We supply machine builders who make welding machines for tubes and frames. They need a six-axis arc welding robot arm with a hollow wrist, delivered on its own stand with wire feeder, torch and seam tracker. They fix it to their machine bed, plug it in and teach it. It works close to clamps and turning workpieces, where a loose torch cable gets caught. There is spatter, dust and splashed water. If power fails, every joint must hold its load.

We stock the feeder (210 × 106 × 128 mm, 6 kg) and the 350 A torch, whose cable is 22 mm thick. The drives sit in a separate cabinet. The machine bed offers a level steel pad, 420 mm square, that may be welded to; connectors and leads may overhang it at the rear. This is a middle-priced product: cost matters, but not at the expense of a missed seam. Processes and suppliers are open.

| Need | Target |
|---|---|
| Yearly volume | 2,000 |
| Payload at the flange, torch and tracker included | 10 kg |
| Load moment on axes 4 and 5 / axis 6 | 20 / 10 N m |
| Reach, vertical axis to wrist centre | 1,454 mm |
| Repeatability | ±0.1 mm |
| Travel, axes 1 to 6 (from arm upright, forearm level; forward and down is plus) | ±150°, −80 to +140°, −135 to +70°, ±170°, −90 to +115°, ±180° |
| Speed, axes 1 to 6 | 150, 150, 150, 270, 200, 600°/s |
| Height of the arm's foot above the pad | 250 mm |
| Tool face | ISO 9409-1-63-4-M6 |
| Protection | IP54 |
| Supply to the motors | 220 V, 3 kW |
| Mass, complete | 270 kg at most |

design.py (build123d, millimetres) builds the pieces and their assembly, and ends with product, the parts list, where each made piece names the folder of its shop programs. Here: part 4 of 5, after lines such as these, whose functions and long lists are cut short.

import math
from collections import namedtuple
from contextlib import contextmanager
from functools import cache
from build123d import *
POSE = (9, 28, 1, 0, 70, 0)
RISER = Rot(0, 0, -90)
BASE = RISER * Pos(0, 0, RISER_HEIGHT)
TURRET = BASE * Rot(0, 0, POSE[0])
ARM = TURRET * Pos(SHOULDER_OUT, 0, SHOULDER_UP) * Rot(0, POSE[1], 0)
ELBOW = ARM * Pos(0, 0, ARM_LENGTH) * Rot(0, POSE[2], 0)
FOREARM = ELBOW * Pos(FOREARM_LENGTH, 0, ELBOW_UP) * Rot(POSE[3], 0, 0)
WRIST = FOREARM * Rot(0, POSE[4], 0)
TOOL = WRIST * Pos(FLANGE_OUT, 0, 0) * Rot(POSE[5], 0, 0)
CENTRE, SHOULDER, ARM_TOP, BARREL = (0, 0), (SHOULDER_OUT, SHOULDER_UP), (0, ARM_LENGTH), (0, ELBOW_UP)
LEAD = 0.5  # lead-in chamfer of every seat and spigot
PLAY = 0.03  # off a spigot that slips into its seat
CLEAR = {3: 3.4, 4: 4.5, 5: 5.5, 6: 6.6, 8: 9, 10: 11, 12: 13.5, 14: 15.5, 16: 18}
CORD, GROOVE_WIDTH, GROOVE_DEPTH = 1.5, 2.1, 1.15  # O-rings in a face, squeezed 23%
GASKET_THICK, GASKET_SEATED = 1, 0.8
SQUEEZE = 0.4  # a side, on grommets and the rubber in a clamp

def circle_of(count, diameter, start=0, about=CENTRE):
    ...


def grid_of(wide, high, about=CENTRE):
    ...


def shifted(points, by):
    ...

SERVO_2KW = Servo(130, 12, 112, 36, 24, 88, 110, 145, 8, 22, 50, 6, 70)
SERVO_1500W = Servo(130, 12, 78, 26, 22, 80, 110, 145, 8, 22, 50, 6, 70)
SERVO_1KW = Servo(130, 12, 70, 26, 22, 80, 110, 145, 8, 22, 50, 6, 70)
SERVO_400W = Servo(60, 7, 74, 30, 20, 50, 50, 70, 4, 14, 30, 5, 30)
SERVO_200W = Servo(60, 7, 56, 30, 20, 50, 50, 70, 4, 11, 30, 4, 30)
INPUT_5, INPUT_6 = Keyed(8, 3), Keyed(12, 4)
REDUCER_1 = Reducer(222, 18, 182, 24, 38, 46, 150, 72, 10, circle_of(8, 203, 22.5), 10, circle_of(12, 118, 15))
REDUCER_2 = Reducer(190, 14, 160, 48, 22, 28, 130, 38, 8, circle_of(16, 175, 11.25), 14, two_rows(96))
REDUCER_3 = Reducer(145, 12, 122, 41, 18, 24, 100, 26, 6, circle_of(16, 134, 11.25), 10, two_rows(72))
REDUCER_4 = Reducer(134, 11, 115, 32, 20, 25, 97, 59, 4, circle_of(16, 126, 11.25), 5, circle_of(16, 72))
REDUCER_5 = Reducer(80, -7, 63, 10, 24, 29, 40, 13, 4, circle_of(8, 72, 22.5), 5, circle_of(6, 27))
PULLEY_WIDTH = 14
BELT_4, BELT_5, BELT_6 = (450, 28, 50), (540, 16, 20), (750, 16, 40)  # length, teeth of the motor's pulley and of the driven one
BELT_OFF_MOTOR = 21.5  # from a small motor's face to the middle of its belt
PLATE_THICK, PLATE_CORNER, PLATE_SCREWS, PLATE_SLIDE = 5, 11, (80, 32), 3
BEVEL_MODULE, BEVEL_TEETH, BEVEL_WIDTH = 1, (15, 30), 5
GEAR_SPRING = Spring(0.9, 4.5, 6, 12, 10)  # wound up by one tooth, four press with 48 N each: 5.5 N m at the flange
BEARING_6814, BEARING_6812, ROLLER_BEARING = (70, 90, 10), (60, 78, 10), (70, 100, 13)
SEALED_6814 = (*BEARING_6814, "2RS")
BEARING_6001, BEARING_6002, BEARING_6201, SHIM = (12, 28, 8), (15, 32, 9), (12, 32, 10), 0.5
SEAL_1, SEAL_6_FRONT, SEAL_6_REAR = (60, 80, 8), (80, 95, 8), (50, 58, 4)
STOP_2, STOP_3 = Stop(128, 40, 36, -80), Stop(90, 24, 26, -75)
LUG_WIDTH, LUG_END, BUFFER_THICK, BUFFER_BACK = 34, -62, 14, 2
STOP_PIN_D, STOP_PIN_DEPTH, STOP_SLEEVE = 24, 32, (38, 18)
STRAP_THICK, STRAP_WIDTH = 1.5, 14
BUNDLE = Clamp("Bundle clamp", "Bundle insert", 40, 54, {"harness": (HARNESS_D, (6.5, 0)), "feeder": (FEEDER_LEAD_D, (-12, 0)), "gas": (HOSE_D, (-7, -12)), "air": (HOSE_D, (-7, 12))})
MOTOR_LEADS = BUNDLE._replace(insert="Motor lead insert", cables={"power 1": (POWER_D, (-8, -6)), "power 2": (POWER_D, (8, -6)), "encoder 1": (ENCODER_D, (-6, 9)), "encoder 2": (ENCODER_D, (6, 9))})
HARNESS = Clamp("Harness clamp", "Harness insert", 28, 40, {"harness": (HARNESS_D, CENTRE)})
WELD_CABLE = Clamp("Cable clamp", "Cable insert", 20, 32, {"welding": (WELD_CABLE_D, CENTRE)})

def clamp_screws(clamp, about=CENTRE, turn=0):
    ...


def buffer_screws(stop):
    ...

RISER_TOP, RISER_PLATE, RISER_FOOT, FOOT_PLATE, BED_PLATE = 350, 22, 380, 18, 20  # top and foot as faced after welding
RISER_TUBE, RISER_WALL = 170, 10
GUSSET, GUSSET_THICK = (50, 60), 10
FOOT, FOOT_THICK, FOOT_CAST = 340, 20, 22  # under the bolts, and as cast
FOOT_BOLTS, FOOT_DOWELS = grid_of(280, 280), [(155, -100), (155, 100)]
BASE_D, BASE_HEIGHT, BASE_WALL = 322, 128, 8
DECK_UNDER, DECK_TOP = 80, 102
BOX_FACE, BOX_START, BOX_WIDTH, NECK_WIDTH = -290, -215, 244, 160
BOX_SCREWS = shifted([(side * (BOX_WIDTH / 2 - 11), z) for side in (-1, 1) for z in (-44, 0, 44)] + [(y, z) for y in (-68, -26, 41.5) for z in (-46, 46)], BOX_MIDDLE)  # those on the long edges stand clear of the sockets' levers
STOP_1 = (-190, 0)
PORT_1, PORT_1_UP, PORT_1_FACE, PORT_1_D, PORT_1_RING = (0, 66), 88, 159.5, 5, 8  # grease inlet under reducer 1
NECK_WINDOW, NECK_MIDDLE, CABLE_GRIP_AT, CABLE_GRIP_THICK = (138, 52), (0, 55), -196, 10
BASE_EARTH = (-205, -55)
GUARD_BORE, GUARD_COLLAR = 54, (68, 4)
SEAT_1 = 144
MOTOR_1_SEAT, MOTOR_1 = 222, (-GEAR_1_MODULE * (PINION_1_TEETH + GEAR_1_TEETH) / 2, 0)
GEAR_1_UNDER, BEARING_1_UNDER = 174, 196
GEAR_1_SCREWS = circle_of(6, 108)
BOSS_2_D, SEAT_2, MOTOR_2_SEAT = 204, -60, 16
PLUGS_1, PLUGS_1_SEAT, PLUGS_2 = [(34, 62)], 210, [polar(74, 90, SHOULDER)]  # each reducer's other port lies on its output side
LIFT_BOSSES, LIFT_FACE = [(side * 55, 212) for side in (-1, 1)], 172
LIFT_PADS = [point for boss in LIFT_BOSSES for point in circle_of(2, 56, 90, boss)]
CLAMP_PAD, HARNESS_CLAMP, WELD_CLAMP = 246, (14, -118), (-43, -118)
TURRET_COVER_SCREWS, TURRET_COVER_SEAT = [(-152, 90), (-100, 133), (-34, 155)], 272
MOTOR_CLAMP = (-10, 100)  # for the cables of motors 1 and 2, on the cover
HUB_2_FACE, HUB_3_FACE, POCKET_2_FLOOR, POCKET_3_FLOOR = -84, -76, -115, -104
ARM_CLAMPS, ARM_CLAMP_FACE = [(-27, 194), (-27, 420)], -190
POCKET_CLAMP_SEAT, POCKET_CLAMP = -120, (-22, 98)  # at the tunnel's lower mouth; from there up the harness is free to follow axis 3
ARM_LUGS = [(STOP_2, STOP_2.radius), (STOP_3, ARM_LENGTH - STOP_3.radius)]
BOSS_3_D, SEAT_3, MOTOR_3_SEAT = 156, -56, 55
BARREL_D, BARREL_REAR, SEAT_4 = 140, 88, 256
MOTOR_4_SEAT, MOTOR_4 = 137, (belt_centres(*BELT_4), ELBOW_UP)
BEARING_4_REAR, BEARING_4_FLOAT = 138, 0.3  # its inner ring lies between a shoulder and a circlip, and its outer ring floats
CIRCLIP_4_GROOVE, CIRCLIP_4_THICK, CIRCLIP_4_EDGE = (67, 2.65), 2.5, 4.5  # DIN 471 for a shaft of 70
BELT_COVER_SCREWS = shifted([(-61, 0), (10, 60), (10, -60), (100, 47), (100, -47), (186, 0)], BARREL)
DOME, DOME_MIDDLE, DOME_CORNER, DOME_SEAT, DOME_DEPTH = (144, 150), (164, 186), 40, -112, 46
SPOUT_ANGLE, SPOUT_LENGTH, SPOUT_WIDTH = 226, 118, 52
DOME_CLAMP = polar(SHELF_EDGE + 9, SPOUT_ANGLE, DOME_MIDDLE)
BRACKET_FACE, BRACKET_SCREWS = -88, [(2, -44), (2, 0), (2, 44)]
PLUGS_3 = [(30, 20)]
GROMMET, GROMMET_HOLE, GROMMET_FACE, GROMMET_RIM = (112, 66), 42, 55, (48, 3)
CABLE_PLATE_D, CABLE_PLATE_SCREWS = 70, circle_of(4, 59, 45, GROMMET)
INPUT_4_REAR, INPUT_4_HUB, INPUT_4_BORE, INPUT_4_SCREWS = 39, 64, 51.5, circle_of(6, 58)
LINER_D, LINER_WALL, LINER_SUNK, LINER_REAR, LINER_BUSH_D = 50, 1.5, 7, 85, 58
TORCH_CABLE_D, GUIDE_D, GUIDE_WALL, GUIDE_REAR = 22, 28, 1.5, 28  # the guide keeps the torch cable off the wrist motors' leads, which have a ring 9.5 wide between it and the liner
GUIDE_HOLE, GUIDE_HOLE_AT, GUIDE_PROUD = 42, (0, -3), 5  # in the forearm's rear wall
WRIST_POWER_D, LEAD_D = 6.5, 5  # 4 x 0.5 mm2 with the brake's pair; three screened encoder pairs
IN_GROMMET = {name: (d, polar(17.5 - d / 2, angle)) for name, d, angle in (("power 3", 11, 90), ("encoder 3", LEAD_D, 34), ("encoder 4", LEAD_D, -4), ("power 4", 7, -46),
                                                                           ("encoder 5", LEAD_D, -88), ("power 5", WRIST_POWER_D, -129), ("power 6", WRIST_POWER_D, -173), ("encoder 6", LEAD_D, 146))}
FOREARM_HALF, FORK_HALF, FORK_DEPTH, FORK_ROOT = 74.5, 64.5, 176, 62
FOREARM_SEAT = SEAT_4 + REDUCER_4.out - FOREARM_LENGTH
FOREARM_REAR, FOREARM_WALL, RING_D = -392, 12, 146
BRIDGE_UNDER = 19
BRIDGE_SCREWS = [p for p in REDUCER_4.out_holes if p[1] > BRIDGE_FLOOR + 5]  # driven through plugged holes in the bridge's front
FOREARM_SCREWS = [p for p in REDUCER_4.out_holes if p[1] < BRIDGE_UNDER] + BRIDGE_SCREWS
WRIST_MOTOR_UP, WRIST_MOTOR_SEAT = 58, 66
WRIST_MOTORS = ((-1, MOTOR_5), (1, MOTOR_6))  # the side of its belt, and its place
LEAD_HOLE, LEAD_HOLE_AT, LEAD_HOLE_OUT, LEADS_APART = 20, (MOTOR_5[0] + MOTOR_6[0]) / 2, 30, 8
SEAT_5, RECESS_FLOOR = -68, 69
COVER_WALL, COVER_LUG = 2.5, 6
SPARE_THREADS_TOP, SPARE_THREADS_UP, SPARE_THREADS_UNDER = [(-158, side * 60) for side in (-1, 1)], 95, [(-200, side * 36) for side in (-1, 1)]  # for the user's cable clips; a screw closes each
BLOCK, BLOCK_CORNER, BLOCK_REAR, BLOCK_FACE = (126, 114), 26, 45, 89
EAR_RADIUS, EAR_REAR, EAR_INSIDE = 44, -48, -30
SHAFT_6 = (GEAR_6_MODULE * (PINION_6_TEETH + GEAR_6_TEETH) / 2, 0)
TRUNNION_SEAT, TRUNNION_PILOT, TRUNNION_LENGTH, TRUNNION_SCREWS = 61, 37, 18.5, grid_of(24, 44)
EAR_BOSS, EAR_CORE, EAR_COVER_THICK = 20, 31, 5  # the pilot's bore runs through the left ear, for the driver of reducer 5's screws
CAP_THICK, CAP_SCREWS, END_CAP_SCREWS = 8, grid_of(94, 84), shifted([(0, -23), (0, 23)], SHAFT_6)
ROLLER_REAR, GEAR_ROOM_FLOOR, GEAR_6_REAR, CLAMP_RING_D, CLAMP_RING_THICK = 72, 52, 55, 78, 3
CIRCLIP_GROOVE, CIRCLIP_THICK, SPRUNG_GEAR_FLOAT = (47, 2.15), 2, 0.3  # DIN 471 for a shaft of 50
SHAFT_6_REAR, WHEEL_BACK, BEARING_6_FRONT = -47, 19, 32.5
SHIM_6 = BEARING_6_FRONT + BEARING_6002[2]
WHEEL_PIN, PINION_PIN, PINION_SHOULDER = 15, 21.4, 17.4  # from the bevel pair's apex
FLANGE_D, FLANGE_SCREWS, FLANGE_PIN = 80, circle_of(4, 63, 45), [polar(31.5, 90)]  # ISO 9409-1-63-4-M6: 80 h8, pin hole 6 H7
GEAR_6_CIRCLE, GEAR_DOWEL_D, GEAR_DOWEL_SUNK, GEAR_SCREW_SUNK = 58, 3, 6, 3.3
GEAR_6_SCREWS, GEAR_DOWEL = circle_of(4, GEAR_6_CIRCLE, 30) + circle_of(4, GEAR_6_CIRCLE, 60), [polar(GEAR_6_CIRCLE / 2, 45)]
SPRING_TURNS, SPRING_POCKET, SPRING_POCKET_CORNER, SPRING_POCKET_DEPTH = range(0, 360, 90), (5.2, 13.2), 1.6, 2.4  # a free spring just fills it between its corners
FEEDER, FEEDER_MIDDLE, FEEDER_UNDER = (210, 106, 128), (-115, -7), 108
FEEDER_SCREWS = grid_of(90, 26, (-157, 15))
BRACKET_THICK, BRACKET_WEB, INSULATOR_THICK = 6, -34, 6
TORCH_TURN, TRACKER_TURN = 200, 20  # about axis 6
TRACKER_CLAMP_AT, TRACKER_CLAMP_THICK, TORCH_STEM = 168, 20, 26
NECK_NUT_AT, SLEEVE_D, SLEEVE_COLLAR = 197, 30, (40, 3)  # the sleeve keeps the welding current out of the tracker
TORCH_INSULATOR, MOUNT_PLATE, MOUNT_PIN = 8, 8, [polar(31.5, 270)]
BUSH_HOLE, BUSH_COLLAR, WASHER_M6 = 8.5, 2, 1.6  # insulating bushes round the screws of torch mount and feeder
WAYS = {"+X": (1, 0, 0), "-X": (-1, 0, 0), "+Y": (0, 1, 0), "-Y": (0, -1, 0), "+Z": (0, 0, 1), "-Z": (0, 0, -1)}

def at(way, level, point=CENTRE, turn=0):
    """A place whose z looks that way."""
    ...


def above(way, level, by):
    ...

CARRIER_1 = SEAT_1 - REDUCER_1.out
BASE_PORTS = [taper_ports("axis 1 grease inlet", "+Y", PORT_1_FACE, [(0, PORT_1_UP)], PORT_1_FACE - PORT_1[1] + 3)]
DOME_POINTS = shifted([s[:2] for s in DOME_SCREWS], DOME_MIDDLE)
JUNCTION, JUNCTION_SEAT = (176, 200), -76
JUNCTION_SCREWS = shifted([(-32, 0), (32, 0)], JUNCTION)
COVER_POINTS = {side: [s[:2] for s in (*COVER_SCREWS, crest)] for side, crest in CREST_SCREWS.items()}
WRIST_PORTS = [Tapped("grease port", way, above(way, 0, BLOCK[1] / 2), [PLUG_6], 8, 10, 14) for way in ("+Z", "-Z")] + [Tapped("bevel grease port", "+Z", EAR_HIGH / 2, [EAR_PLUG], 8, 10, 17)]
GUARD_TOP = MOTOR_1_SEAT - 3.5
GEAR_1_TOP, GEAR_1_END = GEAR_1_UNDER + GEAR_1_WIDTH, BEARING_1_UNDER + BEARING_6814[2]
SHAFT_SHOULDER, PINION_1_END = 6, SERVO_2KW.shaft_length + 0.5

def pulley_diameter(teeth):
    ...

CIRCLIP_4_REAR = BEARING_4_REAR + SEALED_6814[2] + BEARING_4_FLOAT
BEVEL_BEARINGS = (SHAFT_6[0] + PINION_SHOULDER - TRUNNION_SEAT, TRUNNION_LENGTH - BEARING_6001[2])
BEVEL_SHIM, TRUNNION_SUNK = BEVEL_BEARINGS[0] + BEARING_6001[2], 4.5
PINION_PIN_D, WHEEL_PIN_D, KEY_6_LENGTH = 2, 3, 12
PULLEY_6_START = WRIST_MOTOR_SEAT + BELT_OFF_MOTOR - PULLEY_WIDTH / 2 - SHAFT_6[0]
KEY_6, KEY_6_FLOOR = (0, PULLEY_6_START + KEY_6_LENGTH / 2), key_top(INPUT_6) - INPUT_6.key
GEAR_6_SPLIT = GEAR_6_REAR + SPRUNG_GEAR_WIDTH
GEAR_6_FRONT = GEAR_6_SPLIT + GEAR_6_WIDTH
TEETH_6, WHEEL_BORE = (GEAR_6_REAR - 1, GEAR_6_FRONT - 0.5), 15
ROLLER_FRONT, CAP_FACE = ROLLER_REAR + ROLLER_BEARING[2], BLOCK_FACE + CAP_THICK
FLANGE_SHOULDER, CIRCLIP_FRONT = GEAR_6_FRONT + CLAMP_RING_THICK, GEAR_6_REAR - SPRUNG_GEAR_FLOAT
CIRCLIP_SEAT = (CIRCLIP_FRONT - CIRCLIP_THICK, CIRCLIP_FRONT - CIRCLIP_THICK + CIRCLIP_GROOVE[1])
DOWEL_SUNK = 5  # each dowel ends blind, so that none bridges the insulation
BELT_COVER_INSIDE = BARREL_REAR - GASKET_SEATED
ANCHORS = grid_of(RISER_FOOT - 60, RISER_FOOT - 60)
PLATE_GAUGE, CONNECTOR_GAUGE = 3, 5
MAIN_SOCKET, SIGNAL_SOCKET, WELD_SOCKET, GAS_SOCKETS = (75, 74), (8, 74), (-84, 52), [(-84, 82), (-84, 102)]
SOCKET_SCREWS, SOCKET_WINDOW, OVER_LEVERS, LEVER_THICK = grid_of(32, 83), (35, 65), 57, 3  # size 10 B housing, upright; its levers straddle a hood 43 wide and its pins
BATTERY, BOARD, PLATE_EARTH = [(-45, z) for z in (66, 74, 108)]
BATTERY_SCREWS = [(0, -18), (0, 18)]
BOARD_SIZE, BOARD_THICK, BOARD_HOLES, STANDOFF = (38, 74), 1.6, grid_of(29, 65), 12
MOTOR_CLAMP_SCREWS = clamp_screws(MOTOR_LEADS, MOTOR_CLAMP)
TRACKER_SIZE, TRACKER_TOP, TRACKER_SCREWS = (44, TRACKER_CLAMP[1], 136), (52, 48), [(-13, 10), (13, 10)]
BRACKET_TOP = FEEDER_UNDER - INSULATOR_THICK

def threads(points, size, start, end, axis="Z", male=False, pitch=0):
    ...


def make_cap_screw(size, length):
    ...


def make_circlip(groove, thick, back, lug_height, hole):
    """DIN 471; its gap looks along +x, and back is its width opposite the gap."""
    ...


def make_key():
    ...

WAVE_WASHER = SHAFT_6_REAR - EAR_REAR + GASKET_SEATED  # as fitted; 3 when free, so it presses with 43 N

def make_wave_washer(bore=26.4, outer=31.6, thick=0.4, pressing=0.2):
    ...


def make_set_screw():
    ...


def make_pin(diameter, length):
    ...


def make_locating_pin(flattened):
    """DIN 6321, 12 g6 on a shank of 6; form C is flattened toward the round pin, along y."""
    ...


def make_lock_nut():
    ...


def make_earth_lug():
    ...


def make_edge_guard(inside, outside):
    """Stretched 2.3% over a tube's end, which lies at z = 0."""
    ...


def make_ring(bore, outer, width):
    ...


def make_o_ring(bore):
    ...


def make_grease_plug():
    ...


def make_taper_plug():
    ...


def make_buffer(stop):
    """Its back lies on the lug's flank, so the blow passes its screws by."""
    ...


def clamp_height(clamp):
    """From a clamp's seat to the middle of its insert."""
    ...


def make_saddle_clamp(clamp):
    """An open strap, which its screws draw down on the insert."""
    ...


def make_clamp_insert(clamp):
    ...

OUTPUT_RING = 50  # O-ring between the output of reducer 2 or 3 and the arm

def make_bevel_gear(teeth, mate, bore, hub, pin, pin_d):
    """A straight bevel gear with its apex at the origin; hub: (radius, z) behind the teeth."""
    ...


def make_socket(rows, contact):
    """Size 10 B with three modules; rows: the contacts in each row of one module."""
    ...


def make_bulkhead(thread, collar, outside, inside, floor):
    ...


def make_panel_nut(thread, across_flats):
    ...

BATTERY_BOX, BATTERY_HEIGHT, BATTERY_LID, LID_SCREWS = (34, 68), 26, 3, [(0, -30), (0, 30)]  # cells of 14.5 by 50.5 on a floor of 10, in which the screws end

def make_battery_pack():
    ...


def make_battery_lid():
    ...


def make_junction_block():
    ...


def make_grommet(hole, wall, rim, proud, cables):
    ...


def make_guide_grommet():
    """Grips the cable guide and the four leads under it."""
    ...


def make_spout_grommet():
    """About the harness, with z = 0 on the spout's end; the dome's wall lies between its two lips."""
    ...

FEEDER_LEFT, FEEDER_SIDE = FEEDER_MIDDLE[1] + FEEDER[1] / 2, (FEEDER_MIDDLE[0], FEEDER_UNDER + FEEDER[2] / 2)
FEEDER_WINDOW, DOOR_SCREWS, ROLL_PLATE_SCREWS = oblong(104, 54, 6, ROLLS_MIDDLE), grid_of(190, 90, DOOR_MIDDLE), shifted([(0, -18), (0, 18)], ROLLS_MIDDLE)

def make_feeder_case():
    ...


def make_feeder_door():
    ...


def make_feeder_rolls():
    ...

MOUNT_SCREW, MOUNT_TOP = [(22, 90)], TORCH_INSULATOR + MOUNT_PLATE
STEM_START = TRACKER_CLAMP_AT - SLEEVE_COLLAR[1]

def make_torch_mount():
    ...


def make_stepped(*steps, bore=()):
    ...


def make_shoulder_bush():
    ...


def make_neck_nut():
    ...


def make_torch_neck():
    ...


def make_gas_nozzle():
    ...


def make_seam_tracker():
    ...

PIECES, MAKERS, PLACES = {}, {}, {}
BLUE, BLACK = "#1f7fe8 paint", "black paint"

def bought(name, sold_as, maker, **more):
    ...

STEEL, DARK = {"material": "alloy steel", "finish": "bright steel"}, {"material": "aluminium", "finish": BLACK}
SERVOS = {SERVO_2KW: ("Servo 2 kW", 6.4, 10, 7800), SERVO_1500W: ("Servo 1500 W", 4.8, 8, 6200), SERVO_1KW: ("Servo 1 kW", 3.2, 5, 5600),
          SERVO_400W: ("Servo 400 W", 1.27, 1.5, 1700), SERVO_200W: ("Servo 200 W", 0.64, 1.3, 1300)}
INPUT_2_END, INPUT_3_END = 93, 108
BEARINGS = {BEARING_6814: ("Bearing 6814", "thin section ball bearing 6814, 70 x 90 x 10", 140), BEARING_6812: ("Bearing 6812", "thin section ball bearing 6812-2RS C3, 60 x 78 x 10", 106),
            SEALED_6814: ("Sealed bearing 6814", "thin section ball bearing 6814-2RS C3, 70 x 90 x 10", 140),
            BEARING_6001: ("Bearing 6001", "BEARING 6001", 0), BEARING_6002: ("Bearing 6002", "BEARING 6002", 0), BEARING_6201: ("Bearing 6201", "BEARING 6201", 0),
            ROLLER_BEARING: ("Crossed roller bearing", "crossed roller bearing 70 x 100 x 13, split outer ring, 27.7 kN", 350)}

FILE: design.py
bought("Bevel wheel", f"bevel gear module 1, 30 teeth, bore {WHEEL_BORE}, case hardened 58 HRC and lapped", (make_bevel_gear, *BEVEL_TEETH[::-1], WHEEL_BORE, [(13.6, 11), (11, 11), (11, WHEEL_BACK)], WHEEL_PIN, WHEEL_PIN_D), **STEEL)
for name, bore, outer in (("Wheel shim", 22, BEARING_6002[1]), ("Pinion shim", 20, BEARING_6001[1])):  # picked at assembly for 0.03 of backlash
    bought(name, f"shim ring {bore} x {outer} x {SHIM}, steel, DIN 988", (make_ring, bore, outer - 0.1, SHIM), **STEEL)
for name, bore, outer in (("Inner ring shim", ROLLER_BEARING[0], FLANGE_D), ("Outer ring shim", 90, ROLLER_BEARING[1])):  # picked to the measured ring and seat, for 0.02 of nip with clamp ring and cap seated
    bought(name, f"shim ring {bore} x {outer} x {SHIM}, steel, from a set in steps of 0.02", (make_ring, bore + 0.1, outer - 0.1, SHIM), **STEEL)
bought("Wave washer", "wave spring washer for bearing 6201, 31.6 x 26.4 x 0.4, 50 N", (make_wave_washer,), material="spring steel", finish="bright steel", grams=0.7, flexible=True)
bought("Pulley key", f"parallel key DIN6885 A 4 x 4 x {KEY_6_LENGTH}, steel C45", (make_key,), material="steel C45", finish="bright steel")
bought("Ear cover", f"end cover seal {TRUNNION_PILOT} x {EAR_COVER_THICK}, nbr on a steel cup", (make_stepped, (TRUNNION_PILOT + 0.2, 0, EAR_COVER_THICK)), material="rubber", finish="black rubber")
bought("Pinion washer", "shaft end washer 6.6 x 28 x 2.5, steel", (make_ring, CLEAR[6], 28, 2.5), **STEEL)
bought("Washer M16", "ISO7089 M16", (make_ring, 17, 30, 3))
bought("Washer M6", "ISO7089 M6", (make_ring, 6.4, 12, WASHER_M6))
bought("Insulating bush", "insulating shoulder bush for M6, 8 x 10, collar 14 x 2, glass-filled PBT", (make_shoulder_bush,), material="PBT-GF30", finish="black plastic")
bought("Gear circlip", "external circlip DIN 471, 50 x 2", (make_circlip, CIRCLIP_GROOVE[0], CIRCLIP_THICK, 5.1, 6.9, 2.5), material="spring steel", finish="blackened steel")
bought("Bearing circlip", "external circlip DIN 471, 70 x 2.5", (make_circlip, CIRCLIP_4_GROOVE[0], CIRCLIP_4_THICK, 6.6, 8.1, 3), material="spring steel", finish="blackened steel")
bought("Set screw", "ISO4026 M4x4", (make_set_screw,))  # with thread lock; it only keeps a keyed pulley from sliding
bought("Standoff", f"STANDOFF M3x{STANDOFF}", (make_ring, 3, 4.2, STANDOFF))
bought("Lock nut", "ISO7040 M5", (make_lock_nut,))
bought("Tool dowel", "ISO2338 6x10", (make_pin, 6, 2 * DOWEL_SUNK))
for name, d, length in (("Wheel pin", WHEEL_PIN_D, 20), ("Pinion pin", PINION_PIN_D, 10), ("Gear dowel", GEAR_DOWEL_D, 16)):  # 56, 155 and 146 MPa of shear at the peak torque of axis 6
    bought(name, f"hardened dowel pin {d} m6 x {length}, ISO 8734 type A", (make_pin, d, length), material="bearing steel", finish="ground steel")
for name, form in (("Foot dowel", "B"), ("Foot diamond pin", "C")):
    bought(name, f"locating pin DIN 6321 form {form}, 12 x 10, hardened", (make_locating_pin, form == "C"), **STEEL)
bought("Earth lug", "crimp ring terminal M5 for 6 mm2", (make_earth_lug,), material="copper", finish="zinc steel")
bought("Edge guard", f"push-on edge guard for {SEAL_1[0]} mm tube", (make_edge_guard, GUARD_BORE, SEAL_1[0]), material="rubber", finish="black rubber")
bought("Grease plug", "sealing screw plug M8 with bonded seal, hexagon socket 4", (make_grease_plug,), material="steel", finish=BLUE, threads=threads([CENTRE], 8, 0, -8, male=True))
bought("Taper plug", "taper screw plug DIN906 M10x1, steel, hexagon socket 5", (make_taper_plug,), material="steel", finish=BLUE, threads=threads([CENTRE], 10, 0, -8, male=True, pitch=1))
BUFFERS = {STOP_2: ("Stop buffer", 20), STOP_3: ("Elbow stop buffer", 9)}
for stop, (name, grams) in BUFFERS.items():
    bought(name, f"stop buffer {stop.length} x {LUG_END - stop.face} x {BUFFER_THICK}, polyurethane 95 A on a steel back, for two M4", (make_buffer, stop), material="steel", finish="black rubber", grams=grams)
bought("Stop sleeve", "polyurethane spring sleeve 38 x 18 for a 24 mm pin, 95 A", (make_ring, STOP_PIN_D - SQUEEZE, *STOP_SLEEVE), material="rubber", finish="black rubber")
for clamp in (BUNDLE, MOTOR_LEADS, HARNESS, WELD_CABLE):
    bought(clamp.strap, f"saddle clamp {clamp.d} mm, two holes", (make_saddle_clamp, clamp), material="steel", finish="zinc steel")
    bought(clamp.insert, f"slit rubber cable insert {clamp.d} mm, nbr, for " + " + ".join(str(d) for d, _ in clamp.cables.values()), (make_clamp_insert, clamp), material="rubber", finish="black rubber")
for name, contacts, *rows in (("Main socket", "9 contacts of 40 A and 12 of 10 A", (3, 4), (5, 3)), ("Signal socket", "51 contacts of 10 A", (6, 5, 6), (3, 3, 3))):
    bought(name, f"heavy-duty connector, bulkhead housing size 10 B with gasket and modular inserts, {contacts}, and earth", (make_socket, *rows), material="aluminium", finish="light grey paint", grams=210)
bought("Welding socket", "insulated welding current panel socket 35-50, 400 A, M24 x 1.5", (make_bulkhead, 24, 30, 24, 20, 2), material="brass", finish="black plastic", grams=110, threads=threads([CENTRE], 24, 0, -20, male=True, pitch=1.5))
bought("Welding socket nut", "panel nut M24 x 1.5", (make_panel_nut, 24, 27), material="brass", finish="brass", threads=threads([CENTRE], 24, 0, 5, pitch=1.5))
bought("Gas coupling", "bulkhead push-in fitting for 6 mm hose, M12 x 1", (make_bulkhead, 12, 16, 16, 16, -16), material="brass", finish="nickel steel", threads=threads([CENTRE], 12, 0, -16, male=True, pitch=1))
bought("Gas coupling nut", "panel nut M12 x 1", (make_panel_nut, 12, 14), material="brass", finish="nickel steel", threads=threads([CENTRE], 12, 0, 5, pitch=1))
BATTERY_UNIT = "encoder backup pack, two ER14505 lithium cells 3.6 V in a sealed box with lid and fuse"
bought("Encoder battery", BATTERY_UNIT, (make_battery_pack,), material="ABS", finish="black plastic", grams=60, threads=threads(BATTERY_SCREWS, 3, 0, 8) + threads(LID_SCREWS, 3, BATTERY_HEIGHT, BATTERY_HEIGHT - 7))
bought("Battery lid", BATTERY_UNIT, (make_battery_lid,), material="ABS", finish="black plastic", grams=7)
bought("Junction block", "harness connector block with keyed plugs, 20 A", (make_junction_block,), material="PA6", finish="black plastic", grams=180)
bought("Grommet", f"slit multi-hole rubber grommet for a {GROMMET_HOLE} mm hole", (make_grommet, GROMMET_HOLE, 9, *GROMMET_RIM, list(IN_GROMMET.values())), material="rubber", finish="black rubber")
bought("Guide grommet", f"slit multi-hole rubber grommet for a {GUIDE_HOLE} mm hole, a {GUIDE_D} mm tube and four cables", (make_guide_grommet,), material="rubber", finish="black rubber")
bought("Lead grommet", f"slit sealing grommet for a {LEAD_HOLE} mm hole and cables of {WRIST_POWER_D} and {LEAD_D} mm", (make_grommet, LEAD_HOLE + 0.6, 5, 25, 2, list(zip((WRIST_POWER_D, LEAD_D), circle_of(2, LEADS_APART)))), material="rubber", finish="black rubber")
bought("Spout grommet", "slit slide-in grommet for a 32 x 28 notch and a 22 mm cable", (make_spout_grommet,), material="rubber", finish="black rubber")
FEEDER_UNIT = "robot wire feeder, four rolls, 24 V 100 W, with encoder and gas valve"
bought("Wire feeder", FEEDER_UNIT, (make_feeder_case,), material="PA6", finish="black plastic", grams=5200,
       threads=threads(FEEDER_SCREWS, 6, FEEDER_UNDER, FEEDER_UNDER + 17) + threads(DOOR_SCREWS, 4, FEEDER_LEFT, FEEDER_LEFT - 12, "Y") + threads(ROLL_PLATE_SCREWS, 4, FEEDER_LEFT - 4, FEEDER_LEFT - 12, "Y"))
bought("Wire feeder door", FEEDER_UNIT, (make_feeder_door,), material="PC", finish="#d8402c plastic", grams=250)
bought("Wire feeder rolls", FEEDER_UNIT, (make_feeder_rolls,), grams=270, **STEEL)
bought("Torch mount", "hollow-wrist torch mount with slit clamp, for a 63 mm bolt circle", (make_torch_mount,), material="aluminium", finish="aluminium", threads=threads(MOUNT_SCREW, 5, 1, 23, "Y"))
TORCH_UNIT, NECK_UNIT = "robot MIG torch body 350 A for hollow wrists, with endless rotary cable joint and collision sensor", "torch neck 22 degrees, 350 A, with liner, diffuser, contact tip and gas nozzle"
bought("Torch cable end", TORCH_UNIT, (make_stepped, (29, 22, 55)), material="PA6", finish="black plastic", grams=60)
bought("Torch body", TORCH_UNIT, (make_stepped, (30 - PLAY, 55, 105), (34, 105, 122)), material="brass", finish="brass", grams=300)
bought("Collision sensor", TORCH_UNIT, (make_stepped, (50, 122, 160), (34, 160, STEM_START), (TORCH_STEM - PLAY, STEM_START, NECK_NUT_AT), (20, NECK_NUT_AT, 212)), material="aluminium", finish="aluminium", grams=420,
       threads=threads([CENTRE], 20, NECK_NUT_AT, 212, male=True, pitch=1.5))
bought("Neck nut", NECK_UNIT, (make_neck_nut,), material="brass", finish="brass", threads=threads([CENTRE], 20, NECK_NUT_AT, 213, pitch=1.5))
bought("Torch neck", NECK_UNIT, (make_torch_neck,), material="copper", finish="black plastic", grams=170)
bought("Gas nozzle", NECK_UNIT, (make_gas_nozzle,), material="copper", finish="nickel steel")
bought("Contact tip", NECK_UNIT, (make_stepped, (14, 0, 30), (8, 30, 58), (3, 58, 70)), material="copper", finish="copper")
bought("Seam tracker", "laser seam tracking sensor, 24 V 6 W", (make_seam_tracker,), material="aluminium", finish="grey paint", grams=480, threads=threads(TRACKER_SCREWS, 5, -TRACKER_SIZE[1] / 2, 12 - TRACKER_SIZE[1] / 2, "Y"))

# ================================================================ where each copy lies, in the order of assembly
BODIES, JOINS, STEPS = {"base": []}, [], [[]]


def world(frame, point):
    return [round(v, 4) for v in (frame * Pos(*point)).position]


def heading(frame, way="+Z"):
    return [round(v, 7) for v in (frame * Pos(*WAYS.get(way, way))).position - frame.position]


def place(piece, body, *places):
    """Adds copies of a piece to a body, and gives their names."""
    names = [f"{piece}-{len(PLACES.get(piece, ())) + k + 1}" for k in range(len(places))]
    PLACES.setdefault(piece, []).extend(places)
    BODIES.setdefault(body, []).extend(names)
    return names


def put(names, frame, way="+Z", travel=60):
    STEPS[-1].append({"put": names, "from": heading(frame, way), "travel": travel})
    return names


def fit(piece, body, where, way="+Z", travel=60, **joined):
    """One copy that comes in from one side of its own place; joined: kind of join, and to which copy."""
    name = put(place(piece, body, where), where, way, travel)[0]
    JOINS.extend([name, other, kind] for kind, other in joined.items())
    return name


@contextmanager
def aside(group, frame, way, travel):
    """What is fitted within is built aside, and then goes on as one."""
    STEPS.append([])
    yield
    steps = STEPS.pop()
    STEPS[-1].append({"group": group, "steps": steps})
    put([f"@{group}"], frame, way, travel)


def screws(size, length, body, frame, way, level, points, finish="blackened steel", lock="thread lock"):
    name = bought(f"{'Painted cap' if finish == BLUE else 'Cap'} screw M{size}x{length}, {lock}", f"ISO4762 M{size}x{length}", (make_cap_screw, size, length), finish=finish)
    return put(place(name, body, *[frame * at(way, level, p) for p in points]), frame, way, length + 4)


def insulated_screws(body, frame, way, level, points):
    """M6 screws in shoulder bushes, which keep the welding current out of the arm."""
    for piece, up in (("Insulating bush", 0), ("Washer M6", BUSH_COLLAR)):
        put(place(piece, body, *[frame * at(way, above(way, level, up), p) for p in points]), frame, way, 14)
    screws(6, 30, body, frame, way, above(way, level, BUSH_COLLAR + WASHER_M6), points)


def bearing(size, where, housing, shaft, way, travel=60):
    """housing, shaft: body and copy that hold the outer and the inner ring; no copy where the ring slides in its seat."""
    rings = [place(f"{BEARINGS[size][0]} {ring} ring", body, where)[0] for ring, (body, _) in (("outer", housing), ("inner", shaft))]
    JOINS.extend([ring, seat, "press"] for ring, (_, seat) in zip(rings, (housing, shaft)) if seat)
    put(rings, where, way, travel)


def o_ring(bore, body, where, side):
    """In the groove of a flange; side: 1 if the groove lies above z = 0."""
    name = bought(f"O-ring {bore}", f"ORING {bore}x{CORD}", (make_o_ring, bore))
    fit(name, body, where * Pos(0, 0, side * GROOVE_DEPTH / 2), "-Z" if side > 0 else "+Z", 130)


def gasket(piece, body, where, way):
    """Drawn as cut, in the narrower gap that begins at z = 0."""
    fit(piece, body, where * Pos(0, 0, (GASKET_SEATED - GASKET_THICK) / 2), way)


def plugs(body, frame, way, level, points, piece="Grease plug"):
    put(place(piece, body, *[frame * at(way, level, p) for p in points]), frame, way, 14)


def cable_clamp(clamp, body, where, screw=10):
    """The cables run along y of where."""
    put(place(clamp.insert, body, where * at("-Y", 0, (0, clamp_height(clamp)))), where, "+Z", 45)
    fit(clamp.strap, body, where, travel=45)
    screws(5, screw, body, where, "+Z", STRAP_THICK, clamp_screws(clamp))


def servo(s, body, rotor_body, where, rotor_turn=0):
    name = SERVOS[s][0]
    put([*(place(f"{name} {part}", body, where)[0] for part in ("stator", "brake", "encoder")), *place(f"{name} rotor", rotor_body, where * Rot(0, 0, rotor_turn))], where, "-Z")


def servo_screws(s, length, body, where):
    screws(s.screw, length, body, where, "-Z", -s.flange, circle_of(4, s.circle, 45))


def pulley(teeth, body, where, keyed):
    fit(f"Pulley {teeth} teeth", body, where, "+Z", 30)
    fit("Set screw", body, where * at("-X", 0.01 - keyed.shaft / 2 - 4, (0, PULLEY_WIDTH / 2)), "+Z", pulley_diameter(teeth) / 2)


def hang_belt(n, body, where, driven):
    x, y, _ = (where.inverse() * driven).position
    STEPS[-1].append({"put": place(f"Timing belt {n}", body, where * at("+Z", BELT_OFF_MOTOR, CENTRE, math.degrees(math.atan2(y, x)))), "in_place": "wound"})


def wrist_motor(n, teeth, where, socket_turn):
    """A small motor on its slotted plate, whose length lies along x of where. The belt is hung on its pulley first,
    and slides onto the driven one with the plate pushed inward; then the plate is drawn out to tension it."""
    motor = where * Rot(0, 0, socket_turn)
    with aside(f"motor {n}", where, "+Z", 160):
        servo(SERVO_200W, "forearm", f"motor {n}", motor)
        fit("Motor plate", "forearm", where)
        servo_screws(SERVO_200W, 12, "forearm", motor)
        pulley(teeth, f"motor {n}", motor * Pos(0, 0, BELT_OFF_MOTOR - PULLEY_WIDTH / 2), SERVO_200W)
        hang_belt(n, "forearm", where, FOREARM)
    screws(4, 12, "forearm", where, "+Z", PLATE_THICK, grid_of(*PLATE_SCREWS))


def shaft_motor(n, s, body, where, end, screw):
    """A large motor with its reducer's input gear."""
    with aside(f"motor {n}", where, "-Z", 200):
        servo(s, body, f"motor {n}", where)
        o_ring(s.pilot, body, where, -1)
        fit(f"Reducer {n} input", f"motor {n}", where)
        screws(6, screw, f"motor {n}", where, "+Z", end, [CENTRE])
    servo_screws(s, 25, body, where)


def then_sideways(step, frame, move):
    """Makes a step's way in a bent one: it lifts off its place, and leaves to the side."""
    travel = step.pop("travel")
    step["path"] = [[travel * v for v in step.pop("from")], heading(frame, move)]


def corner_bolts(length, frame, level, points):
    """M16 bolts with their washers; they come in from the corner, under what overhangs them."""
    for point in points:
        put(place("Washer M16", "base", frame * at("+Z", level, point)), frame)
        screws(16, length, "base", frame, "+Z", level + 3, [point])
        for step in STEPS[-1][-2:]:
            then_sideways(step, frame, (*point, 0))


# riser: MAG fillet welds
fit("Bed plate", "base", RISER)
with aside("riser", RISER, "+Z", 60):
    fit("Riser foot", "base", RISER * Pos(0, 0, BED_PLATE))
    fit("Riser column", "base", RISER * Pos(0, 0, BED_PLATE + FOOT_PLATE), weld="Riser foot-1")
    for turn in range(0, 360, 90):
        gusset = fit("Riser gusset", "base", RISER * Rot(0, 0, turn) * at("-Y", GUSSET_THICK / 2, (RISER_TUBE / 2, BED_PLATE + FOOT_PLATE)), "+X", weld="Riser foot-1")
        JOINS.append([gusset, "Riser column-1", "weld"])
    fit("Riser top", "base", BASE * Pos(0, 0, -RISER_PLATE), weld="Riser column-1")
corner_bolts(40, RISER, BED_PLATE + FOOT_PLATE, ANCHORS)
for pin, point in zip(("Foot dowel", "Foot diamond pin"), FOOT_DOWELS):
    fit(pin, "base", BASE * at("+Z", 0, point), press="Riser top-1")

# axis 1
PLATE_INSIDE = BOX_FACE - GASKET_SEATED
PLATE_OUTSIDE = PLATE_INSIDE - CONNECTOR_GAUGE
AXIS_1 = TURRET * at("-Z", SEAT_1)

with aside("turret on its base", BASE, "+Z", 60):
    fit("Turret", "turret", TURRET)
    fit("Guard tube seal", "turret", TURRET * at("-Z", GEAR_1_END + SEAL_1[2] + 1), "+Z", 100, press="Turret-1")
    with aside("reducer 1", TURRET, "-Z", 120):
        put([*place("Reducer 1 case", "turret", AXIS_1), *place("Reducer 1 output", "base", BASE * at("-Z", SEAT_1))], AXIS_1)
        o_ring(REDUCER_1.body, "turret", AXIS_1, 1)
        bearing(BEARING_6814, AXIS_1 * Pos(0, 0, -REDUCER_1.back), ("base", "Reducer 1 output-1"), ("centre gear", "Reducer 1 input-1"), "-Z")
        fit("Reducer 1 input", "centre gear", AXIS_1, "-Z")
        fit("Centre gear", "centre gear", TURRET)
        screws(5, 16, "centre gear", TURRET, "+Z", GEAR_1_TOP - 7, GEAR_1_SCREWS)
        bearing(BEARING_6814, TURRET * Pos(0, 0, BEARING_1_UNDER), ("turret", "Turret-1"), ("centre gear", "Centre gear-1"), "+Z")
    screws(10, 35, "turret", AXIS_1, "+Z", REDUCER_1.flange, REDUCER_1.holes)
    o_ring(SEAL_1[0], "base", BASE * Pos(0, 0, CARRIER_1), 1)
    o_ring(PORT_1_RING, "base", BASE * at("+Z", CARRIER_1, PORT_1), 1)
    fit("Guard tube", "base", BASE, "-Z", 140)
    fit("Edge guard", "base", BASE * Pos(0, 0, GUARD_TOP), press="Guard tube-1")
    with aside("base", BASE, "-Z", 80):
        fit("Base", "base", BASE)
        with aside("stop pin", BASE, "+Z", 50):
            fit("Stop pin", "base", BASE * at("+Z", BASE_HEIGHT, STOP_1), press="Base-1")
            fit("Stop sleeve", "base", BASE * at("+Z", BASE_HEIGHT, STOP_1), "-Z", press="Stop pin-1")
        plugs("base", BASE, *BASE_PORTS[0][1:4], "Taper plug")
    screws(10, 35, "base", BASE, "-Z", DECK_UNDER, REDUCER_1.out_holes)
    # The plate is wired on the bench, and its leads are drawn in through the open neck; the grip closes round them from below.
    gasket("Connector gasket", "base", BASE * at("+X", PLATE_INSIDE), "-Z")
    with aside("connector plate", BASE, "-X", 90):
        fit("Connector plate", "base", BASE * at("+X", PLATE_OUTSIDE))
        for point in shifted(BOARD_HOLES, BOARD):
            fit("Standoff", "base", BASE * at("+X", PLATE_OUTSIDE, point), "-Z", press="Connector plate-1")  # self-clinching
        fit("Welding socket", "base", BASE * at("-X", PLATE_OUTSIDE, WELD_SOCKET))
        fit("Welding socket nut", "base", BASE * at("+X", PLATE_INSIDE, WELD_SOCKET))
        for point in GAS_SOCKETS:
            fit("Gas coupling", "base", BASE * at("-X", PLATE_OUTSIDE, point))
            fit("Gas coupling nut", "base", BASE * at("+X", PLATE_INSIDE, point))
        for piece, point in (("Main socket", MAIN_SOCKET), ("Signal socket", SIGNAL_SOCKET)):
            fit(piece, "base", BASE * at("-X", PLATE_OUTSIDE, point))
            screws(4, 10, "base", BASE, "-X", PLATE_OUTSIDE - 5, shifted(SOCKET_SCREWS, point))
        fit("Encoder battery", "base", BASE * at("-X", PLATE_OUTSIDE, BATTERY))
        screws(3, 12, "base", BASE, "+X", PLATE_INSIDE, shifted(BATTERY_SCREWS, BATTERY), lock="nylon patch")
        fit("Battery lid", "base", BASE * at("-X", PLATE_OUTSIDE - BATTERY_HEIGHT, BATTERY))
        screws(3, 8, "base", BASE, "-X", PLATE_OUTSIDE - BATTERY_HEIGHT - BATTERY_LID, shifted(LID_SCREWS, BATTERY), lock="nylon patch")
        fit("Battery board", "base", BASE * at("+X", PLATE_OUTSIDE + STANDOFF, BOARD))
        screws(3, 8, "base", BASE, "+X", PLATE_OUTSIDE + STANDOFF + BOARD_THICK, shifted(BOARD_HOLES, BOARD), lock="nylon patch")
    screws(5, 12, "base", BASE, "-X", PLATE_OUTSIDE, BOX_SCREWS)
    for jaw in place("Cable grip", "base", BASE * at("+X", CABLE_GRIP_AT), BASE * at("-X", CABLE_GRIP_AT + CABLE_GRIP_THICK, (0, 2 * NECK_MIDDLE[1]))):
        STEPS[-1].append({"put": [jaw], "path": [heading(BASE, move) for move in ((78, 0, 0), (0, 0, -100))]})
corner_bolts(40, BASE, FOOT_THICK, FOOT_BOLTS)
EARTH_POINTS = (BASE * at("-X", PLATE_OUTSIDE, PLATE_EARTH, -90), BASE * at("+Z", BASE_HEIGHT, BASE_EARTH, 180))  # on faces masked from the paint
for where in EARTH_POINTS:
    fit("Earth lug", "base", where, travel=20)
    screws(5, 10, "base", where, "+Z", 1.5, [CENTRE], lock="nylon patch")

ON_COVER = TURRET * at("+Z", TURRET_COVER_SEAT + PLATE_GAUGE, MOTOR_CLAMP)
ON_POST, WELD_ON_POST = [TURRET * at("+Z", CLAMP_PAD, point) for point in (HARNESS_CLAMP, WELD_CLAMP)]
DRIVE_1 = TURRET * at("-Z", MOTOR_1_SEAT, MOTOR_1, -90)
with aside("motor 1", DRIVE_1, "-Z", 130):
    servo(SERVO_1500W, "turret", "motor 1", DRIVE_1, -90)
    o_ring(SERVO_1500W.pilot, "turret", DRIVE_1, -1)
    fit("Motor pinion", "motor 1", DRIVE_1 * Rot(0, 0, -90))
    fit("Pinion washer", "motor 1", DRIVE_1 * Pos(0, 0, PINION_1_END))
    screws(6, 16, "motor 1", DRIVE_1, "+Z", PINION_1_END + 2.5, [CENTRE])
servo_screws(SERVO_1500W, 25, "turret", DRIVE_1)
plugs("turret", TURRET, "+Z", PLUGS_1_SEAT, PLUGS_1)
screws(8, 10, "turret", TURRET, "+Y", LIFT_FACE, LIFT_PADS, lock="nylon patch")  # they keep the lifting bracket's threads clean
with aside("turret cover", TURRET, "+Z", 16):
    fit("Turret cover", "turret", TURRET * Pos(0, 0, TURRET_COVER_SEAT))
    cable_clamp(MOTOR_LEADS, "turret", ON_COVER, 12)
    put(place("Lock nut", "turret", *[TURRET * at("-Z", TURRET_COVER_SEAT, p) for p in MOTOR_CLAMP_SCREWS]), TURRET, "-Z", 12)
then_sideways(STEPS[-1][-1], TURRET, (0, 120, 0))
screws(5, 12, "turret", TURRET, "+Z", TURRET_COVER_SEAT + PLATE_GAUGE, TURRET_COVER_SCREWS)
cable_clamp(BUNDLE, "turret", ON_POST)
cable_clamp(WELD_CABLE, "turret", WELD_ON_POST)

# axis 2
AXIS_2, DRIVE_2 = TURRET * at("-Y", SEAT_2, SHOULDER), TURRET * at("-Y", MOTOR_2_SEAT, SHOULDER, -90)
with aside("reducer 2", AXIS_2, "+Z", 90):
    put([*place("Reducer 2 case", "turret", AXIS_2), *place("Reducer 2 output", "lower arm", ARM * at("-Y", SEAT_2))], AXIS_2)
    o_ring(REDUCER_2.body, "turret", AXIS_2, 1)
screws(8, 30, "turret", AXIS_2, "+Z", REDUCER_2.flange, REDUCER_2.holes, BLUE)
o_ring(OUTPUT_RING, "lower arm", AXIS_2 * Pos(0, 0, REDUCER_2.out), -1)
plugs("turret", TURRET, "+Y", MOTOR_2_SEAT, PLUGS_2)
shaft_motor(2, SERVO_2KW, "turret", DRIVE_2, INPUT_2_END, 55)
with aside("lower arm", ARM, "-Y", 60):
    fit("Lower arm", "lower arm", ARM)
    for way, level in (("+X", LUG_WIDTH / 2), ("-X", -LUG_WIDTH / 2)):
        for stop, z in ARM_LUGS:
            flank_of_lug = ARM * at(way, level, ((LUG_END + stop.face) / 2, z))
            fit(BUFFERS[stop][0], "lower arm", flank_of_lug, travel=20)
            screws(4, 8, "lower arm", flank_of_lug, "+Z", BUFFER_BACK, [(0, along) for along in buffer_screws(stop)])
screws(14, 50, "lower arm", ARM, "-Y", POCKET_2_FLOOR, REDUCER_2.out_holes, BLUE)
plugs("lower arm", ARM, "-Y", POCKET_2_FLOOR, [CENTRE])
plugs("lower arm", ARM, "-Y", POCKET_3_FLOOR, [ARM_TOP])
ON_ARM, IN_POCKET = [ARM * at("-Y", ARM_CLAMP_FACE, point) for point in ARM_CLAMPS], ARM * at("-Y", POCKET_CLAMP_SEAT, POCKET_CLAMP)
cable_clamp(BUNDLE, "lower arm", IN_POCKET)
for where in ON_ARM:
    cable_clamp(WELD_CABLE, "lower arm", where)

# elbow, with the drives of axes 3 and 4
AXIS_3, DRIVE_3, AXIS_4 = ELBOW * at("-Y", SEAT_3), ELBOW * at("-Y", MOTOR_3_SEAT, CENTRE, -90), ELBOW * at("+X", SEAT_4, BARREL)
with aside("elbow", ARM, "+Y", 60):
    fit("Elbow housing", "elbow", ELBOW)
    with aside("reducer 3", AXIS_3, "+Z", 110):
        put([*place("Reducer 3 case", "elbow", AXIS_3), *place("Reducer 3 output", "lower arm", ARM * at("-Y", SEAT_3, ARM_TOP))], AXIS_3)
        o_ring(REDUCER_3.body, "elbow", AXIS_3, 1)
    screws(6, 30, "elbow", AXIS_3, "+Z", REDUCER_3.flange, REDUCER_3.holes, BLUE)
    o_ring(OUTPUT_RING, "lower arm", AXIS_3 * Pos(0, 0, REDUCER_3.out), -1)
screws(10, 40, "lower arm", ARM, "-Y", POCKET_3_FLOOR, shifted(REDUCER_3.out_holes, ARM_TOP), BLUE)
shaft_motor(3, SERVO_1KW, "elbow", DRIVE_3, INPUT_3_END, 70)
plugs("elbow", ELBOW, "-X", BRACKET_FACE, PLUGS_3)
with aside("reducer 4", AXIS_4, "+Z", 170):
    put([*place("Reducer 4 case", "elbow", AXIS_4), *place("Reducer 4 output", "forearm", AXIS_4 * Rot(0, 0, POSE[3])), *place("Reducer 4 wave generator", "pulley shaft", AXIS_4)], AXIS_4)
    o_ring(REDUCER_4.body, "elbow", AXIS_4, 1)
screws(4, 20, "elbow", AXIS_4, "+Z", REDUCER_4.flange, REDUCER_4.holes)
with aside("pulley shaft", AXIS_4, "-Z", 150):
    fit("Pulley shaft", "pulley shaft", ELBOW * at("+X", 0, BARREL))
    bearing(SEALED_6814, ELBOW * at("+X", BEARING_4_REAR, BARREL), ("elbow", "Elbow housing-1"), ("pulley shaft", "Pulley shaft-1"), "+Z", 100)
    fit("Bearing circlip", "pulley shaft", ELBOW * at("+X", CIRCLIP_4_REAR, BARREL), "+Z", 100, snap="Pulley shaft-1")
screws(3, 12, "pulley shaft", AXIS_4, "-Z", -INPUT_4_REAR - 6.5, INPUT_4_SCREWS)
DRIVE_4 = ELBOW * at("-X", MOTOR_4_SEAT, MOTOR_4)
SOCKETS_4 = DRIVE_4 * Rot(0, 0, 90)
fit("Elbow motor plate", "elbow", DRIVE_4)
screws(4, 12, "elbow", DRIVE_4, "+Z", PLATE_THICK, grid_of(*PLATE_SCREWS))  # tightened once the belt is tensioned
with aside("motor 4", DRIVE_4, "-Z", 60):  # its plugs don't pass the window, so it comes from the front, its pulley through the plate
    servo(SERVO_400W, "elbow", "motor 4", SOCKETS_4)
    pulley(BELT_4[1], "motor 4", SOCKETS_4 * Pos(0, 0, BELT_OFF_MOTOR - PULLEY_WIDTH / 2), SERVO_400W)
servo_screws(SERVO_400W, 12, "elbow", SOCKETS_4)
hang_belt(4, "elbow", DRIVE_4, AXIS_4)
gasket("Belt gasket", "elbow", ELBOW * at("+X", BELT_COVER_INSIDE), "-Z")
with aside("belt cover", ELBOW, "-X", 30):
    fit("Belt cover", "elbow", ELBOW * at("+X", BELT_COVER_INSIDE - PLATE_GAUGE))
    fit("Liner bush", "elbow", ELBOW * at("+X", 0, BARREL), press="Belt cover-1")
screws(4, 12, "elbow", ELBOW, "-X", BELT_COVER_INSIDE - PLATE_GAUGE, BELT_COVER_SCREWS)
fit("Junction block", "elbow", ELBOW * at("-Y", JUNCTION_SEAT, JUNCTION))
screws(4, 12, "elbow", ELBOW, "-Y", JUNCTION_SEAT - 4, JUNCTION_SCREWS)
IN_ELBOW_WALL, IN_DOME = ELBOW * at("+Y", GROMMET_FACE, GROMMET), ELBOW * at("-Y", DOME_SEAT, DOME_CLAMP, SPOUT_ANGLE + 90)
IN_SPOUT = IN_DOME * at("-Y", math.dist(DOME_CLAMP, DOME_MIDDLE) - SPOUT_LENGTH, (0, clamp_height(HARNESS)))
fit("Grommet", "elbow", IN_ELBOW_WALL * Pos(0, 0, SQUEEZE - GROMMET_RIM[1]), "+Z", 20, press="Elbow housing-1")
fit("Cable plate", "elbow", ELBOW * at("-Y", GROMMET_FACE + PLATE_GAUGE), "-Z", 20)
screws(4, 10, "elbow", ELBOW, "+Y", GROMMET_FACE + PLATE_GAUGE, CABLE_PLATE_SCREWS)
cable_clamp(HARNESS, "elbow", IN_DOME)
gasket("Dome gasket", "elbow", ELBOW * at("-Y", DOME_SEAT), "+Z")
with aside("dome", ELBOW, "-Y", 60):
    fit("Elbow dome", "elbow", ELBOW * at("-Y", DOME_SEAT - GASKET_SEATED))
    fit("Spout grommet", "elbow", IN_SPOUT, "-Y", 40, press="Elbow dome-1")
screws(4, 16, "elbow", ELBOW, "-Y", DOME_SEAT - GASKET_SEATED - COVER_LUG, DOME_POINTS)

# forearm
with aside("forearm", FOREARM, "+X", 230):
    fit("Forearm", "forearm", FOREARM)
    screws(5, 8, "forearm", FOREARM, "+Z", SPARE_THREADS_UP, SPARE_THREADS_TOP, BLUE, "nylon patch")
    fit("Liner tube", "forearm", FOREARM * at("-X", FOREARM_SEAT + LINER_SUNK), glue="Forearm-1")  # retaining compound
screws(5, 20, "forearm", FOREARM, "+X", FOREARM_SEAT + FOREARM_WALL, FOREARM_SCREWS, BLUE)
screws(4, 6, "forearm", FOREARM, "-Z", BRIDGE_UNDER, SPARE_THREADS_UNDER, BLUE, "nylon patch")
plugs("forearm", FOREARM, "+X", 1 - FORK_DEPTH, BRIDGE_SCREWS, "Taper plug")
IN_FOREARM_WALL = FOREARM * at("+X", FOREARM_SEAT + FOREARM_WALL)
with aside("cable guide", FOREARM, "+X", 300):  # after the wrist motors' leads
    fit("Cable guide", "forearm", IN_FOREARM_WALL * at("-Z", GUIDE_PROUD))
    fit("Guide grommet", "forearm", IN_FOREARM_WALL * Pos(*GUIDE_HOLE_AT), "+Z", 20, press="Cable guide-1")
JOINS.append(["Guide grommet-1", "Forearm-1", "press"])
for side, _ in WRIST_MOTORS:
    fit("Lead grommet", "forearm", FOREARM * at("-Z", BRIDGE_UNDER, (LEAD_HOLE_AT, -side * LEAD_HOLE_OUT), 90 - side * 90), "+Z", 20, press="Forearm-1")

# wrist
ALONG_6, BESIDE_6, ACROSS_6 = WRIST * at("+X", 0), WRIST * at("+X", 0, SHAFT_6), WRIST * at("+Y", SHAFT_6[0], CENTRE, 180 / BEVEL_TEETH[0])
with aside("wrist", WRIST, "+X", 130):
    fit("Wrist body", "wrist", WRIST)
    fit("Sleeve seal", "wrist", ALONG_6 * Pos(0, 0, GEAR_ROOM_FLOOR - SEAL_6_REAR[2]), press="Wrist body-1")
    o_ring(ROLLER_BEARING[1], "wrist", ALONG_6 * Pos(0, 0, BLOCK_FACE), -1)
    with aside("flange", ALONG_6, "+Z", 60):
        fit("Bearing cap", "wrist", ALONG_6)
        fit("Flange seal", "wrist", WRIST * at("-X", CAP_FACE), "-Z", press="Bearing cap-1")
        fit("Tool flange", "flange", ALONG_6, "+Z", 70)
        fit("Outer ring shim", "wrist", ALONG_6 * Pos(0, 0, ROLLER_FRONT), "-Z")
        bearing(ROLLER_BEARING, ALONG_6 * Pos(0, 0, ROLLER_REAR), ("wrist", "Wrist body-1"), ("flange", "Tool flange-1"), "-Z")
        fit("Inner ring shim", "flange", ALONG_6 * Pos(0, 0, FLANGE_SHOULDER), "-Z")
        fit("Gear dowel", "flange", ALONG_6 * at("-Z", FLANGE_SHOULDER + GEAR_DOWEL_SUNK, GEAR_DOWEL[0]), press="Tool flange-1")
        fit("Clamp ring", "flange", ALONG_6 * Pos(0, 0, GEAR_6_FRONT), "-Z")
        fit("Ring gear", "flange", ALONG_6, "-Z")
        screws(3, 16, "flange", ALONG_6, "-Z", GEAR_6_SPLIT + GEAR_SCREW_SUNK, GEAR_6_SCREWS)
        put(place("Gear spring", "flange", *[ALONG_6 * Rot(0, 0, turn) * at("+Y", -GEAR_SPRING.fitted / 2, (GEAR_6_CIRCLE / 2, GEAR_6_SPLIT)) for turn in SPRING_TURNS]), ALONG_6, "-Z", 30)
        fit("Sprung gear", "flange", ALONG_6, "-Z")
        fit("Gear circlip", "flange", ALONG_6 * Pos(0, 0, CIRCLIP_SEAT[0]), "-Z", snap="Tool flange-1")
    screws(5, 16, "wrist", WRIST, "+X", CAP_FACE - 4, CAP_SCREWS)
    for port in WRIST_PORTS:
        plugs("wrist", WRIST, port.way, port.level, port.points)
AXIS_5, PIVOT_5 = FOREARM * at("+Y", SEAT_5), WRIST * at("+Y", TRUNNION_SEAT)
with aside("reducer 5", AXIS_5, "-Z", 60):
    put([*place("Reducer 5 case", "forearm", AXIS_5), *place("Reducer 5 output", "wrist", WRIST * at("+Y", SEAT_5)), *place("Reducer 5 wave generator", "wave generator 5", AXIS_5)], AXIS_5)
    o_ring(REDUCER_5.body, "forearm", AXIS_5, -1)
    pulley(BELT_5[2], "wave generator 5", FOREARM * at("-Y", -SHAFT_6[0] - PULLEY_6_START), INPUT_5)
screws(4, 16, "forearm", AXIS_5, "-Z", REDUCER_5.flange, REDUCER_5.holes)
screws(5, 16, "wrist", WRIST, "+Y", EAR_INSIDE, REDUCER_5.out_holes)
fit("Ear cover", "wrist", WRIST * at("+Y", EAR_BOSS + LEAD), press="Wrist body-1")
fit("Wheel shim", "wrist", BESIDE_6 * Pos(0, 0, SHIM_6), "-Z", 100)
# The pinion meets the sprung gear first. It is held there while the flange is turned on by one tooth, which winds the springs up, and then goes home.
with aside("pinion shaft", BESIDE_6, "-Z", 130):  # at the peak torque of axis 6 the front bearing carries 1.5 kN, of 2.85 static
    fit("Pinion shaft", "pinion shaft", BESIDE_6)
    bearing(BEARING_6002, BESIDE_6 * Pos(0, 0, BEARING_6_FRONT), ("wrist", None), ("pinion shaft", "Pinion shaft-1"), "+Z")
    fit("Bevel wheel", "pinion shaft", BESIDE_6, "-Z", 80)
    fit("Wheel pin", "pinion shaft", BESIDE_6 * at("+X", -10, (0, WHEEL_PIN)), press="Pinion shaft-1")
    bearing(BEARING_6201, BESIDE_6 * Pos(0, 0, SHAFT_6_REAR), ("wrist", None), ("pinion shaft", "Pinion shaft-1"), "-Z")
fit("Wave washer", "wrist", BESIDE_6 * Pos(0, 0, SHAFT_6_REAR - WAVE_WASHER), "-Z")
gasket("End gasket", "wrist", WRIST * at("+X", EAR_REAR - GASKET_SEATED), "-Z")
fit("End cap", "wrist", WRIST * at("+X", EAR_REAR - GASKET_SEATED - PLATE_GAUGE), "-Z")
screws(4, 12, "wrist", WRIST, "-X", EAR_REAR - GASKET_SEATED - PLATE_GAUGE, END_CAP_SCREWS)
o_ring(TRUNNION_PILOT, "wrist", PIVOT_5, -1)
with aside("trunnion", PIVOT_5, "+Z", 60):
    fit("Trunnion", "wrist", PIVOT_5)
    bearing(BEARING_6812, WRIST * at("+Y", FOREARM_HALF - BEARING_6812[2]), ("forearm", None), ("wrist", "Trunnion-1"), "-Z")
    fit("Trunnion spacer", "wrist", PIVOT_5, "-Z")
    fit("Pinion shim", "wrist", PIVOT_5 * Pos(0, 0, BEVEL_SHIM), "-Z")
    # Each bearing carries 1.0 kN at most, of 2.37 static; 6001-2RS, whose seals keep the grease from the belt
    with aside("bevel shaft", ACROSS_6, "-Z", 60):  # a sleeve round the pinion presses it home by the bearing's outer ring
        fit("Bevel shaft", "bevel shaft", ACROSS_6)
        fit("Bevel pinion", "bevel shaft", ACROSS_6, "-Z")
        fit("Pinion pin", "bevel shaft", ACROSS_6 * at("+X", -5, (0, PINION_PIN)), press="Bevel shaft-1")
        bearing(BEARING_6001, PIVOT_5 * Pos(0, 0, BEVEL_BEARINGS[0]), ("wrist", "Trunnion-1"), ("bevel shaft", "Bevel pinion-1"), "+Z")
    bearing(BEARING_6001, PIVOT_5 * Pos(0, 0, BEVEL_BEARINGS[1]), ("wrist", "Trunnion-1"), ("bevel shaft", "Bevel shaft-1"), "+Z")  # by both rings, with the shaft's tip and the trunnion on a stepped anvil
screws(4, 25, "wrist", PIVOT_5, "+Z", TRUNNION_LENGTH - TRUNNION_SUNK, TRUNNION_SCREWS)
fit("Pulley key", "bevel shaft", ACROSS_6 * at("+X", KEY_6_FLOOR, KEY_6), travel=10)
pulley(BELT_6[2], "bevel shaft", ACROSS_6 * Pos(0, 0, PULLEY_6_START), INPUT_6)
for n, way, (side, motor), cover in zip((5, 6), ("-Y", "+Y"), WRIST_MOTORS, ("Right cover", "Left cover")):
    wrist_motor(n, BELT_5[1], FOREARM * at(way, side * WRIST_MOTOR_SEAT, motor), 90 - side * 90)
    gasket("Cover gasket", "forearm", FOREARM * at("-Y", side * (FOREARM_HALF + GASKET_SEATED / 2) + GASKET_SEATED / 2), "-Z" if side > 0 else "+Z")
    fit(cover, "forearm", FOREARM * at(way, side * (FOREARM_HALF + GASKET_SEATED)))
    screws(4, 12, "forearm", FOREARM, way, side * (FOREARM_HALF + GASKET_SEATED + COVER_LUG), COVER_POINTS[side])

# wire feeder
with aside("feeder", ELBOW, "-X", 60):
    put([*place("Wire feeder", "elbow", ELBOW), *place("Wire feeder door", "elbow", ELBOW), *place("Wire feeder rolls", "elbow", ELBOW)], ELBOW)
    screws(4, 12, "elbow", ELBOW, "+Y", FEEDER_LEFT + 3, ROLL_PLATE_SCREWS)
    screws(4, 16, "elbow", ELBOW, "+Y", FEEDER_LEFT + 8, DOOR_SCREWS, lock="nylon patch")
    fit("Feeder insulator", "elbow", ELBOW * Pos(0, 0, BRACKET_TOP), "-Z")
    fit("Feeder bracket", "elbow", ELBOW, "-Z")
    insulated_screws("elbow", ELBOW, "-Z", BRACKET_TOP - BRACKET_THICK, FEEDER_SCREWS)
screws(8, 20, "elbow", ELBOW, "-X", BRACKET_FACE - BRACKET_THICK, BRACKET_SCREWS)

# torch and seam tracker
MOUNT = TOOL * at("+X", 0)
TORCH, TRACKER = MOUNT * Rot(0, 0, TORCH_TURN), MOUNT * Rot(0, 0, TRACKER_TURN) * Pos(0, 0, TRACKER_CLAMP_AT)
with aside("insulating flange", MOUNT, "+Z", 30):
    fit("Insulating flange", "flange", MOUNT)
    for where in (at("-Z", DOWEL_SUNK, FLANGE_PIN[0]), at("+Z", TORCH_INSULATOR - DOWEL_SUNK, MOUNT_PIN[0])):
        fit("Tool dowel", "flange", MOUNT * where, glue="Insulating flange-1")  # epoxy
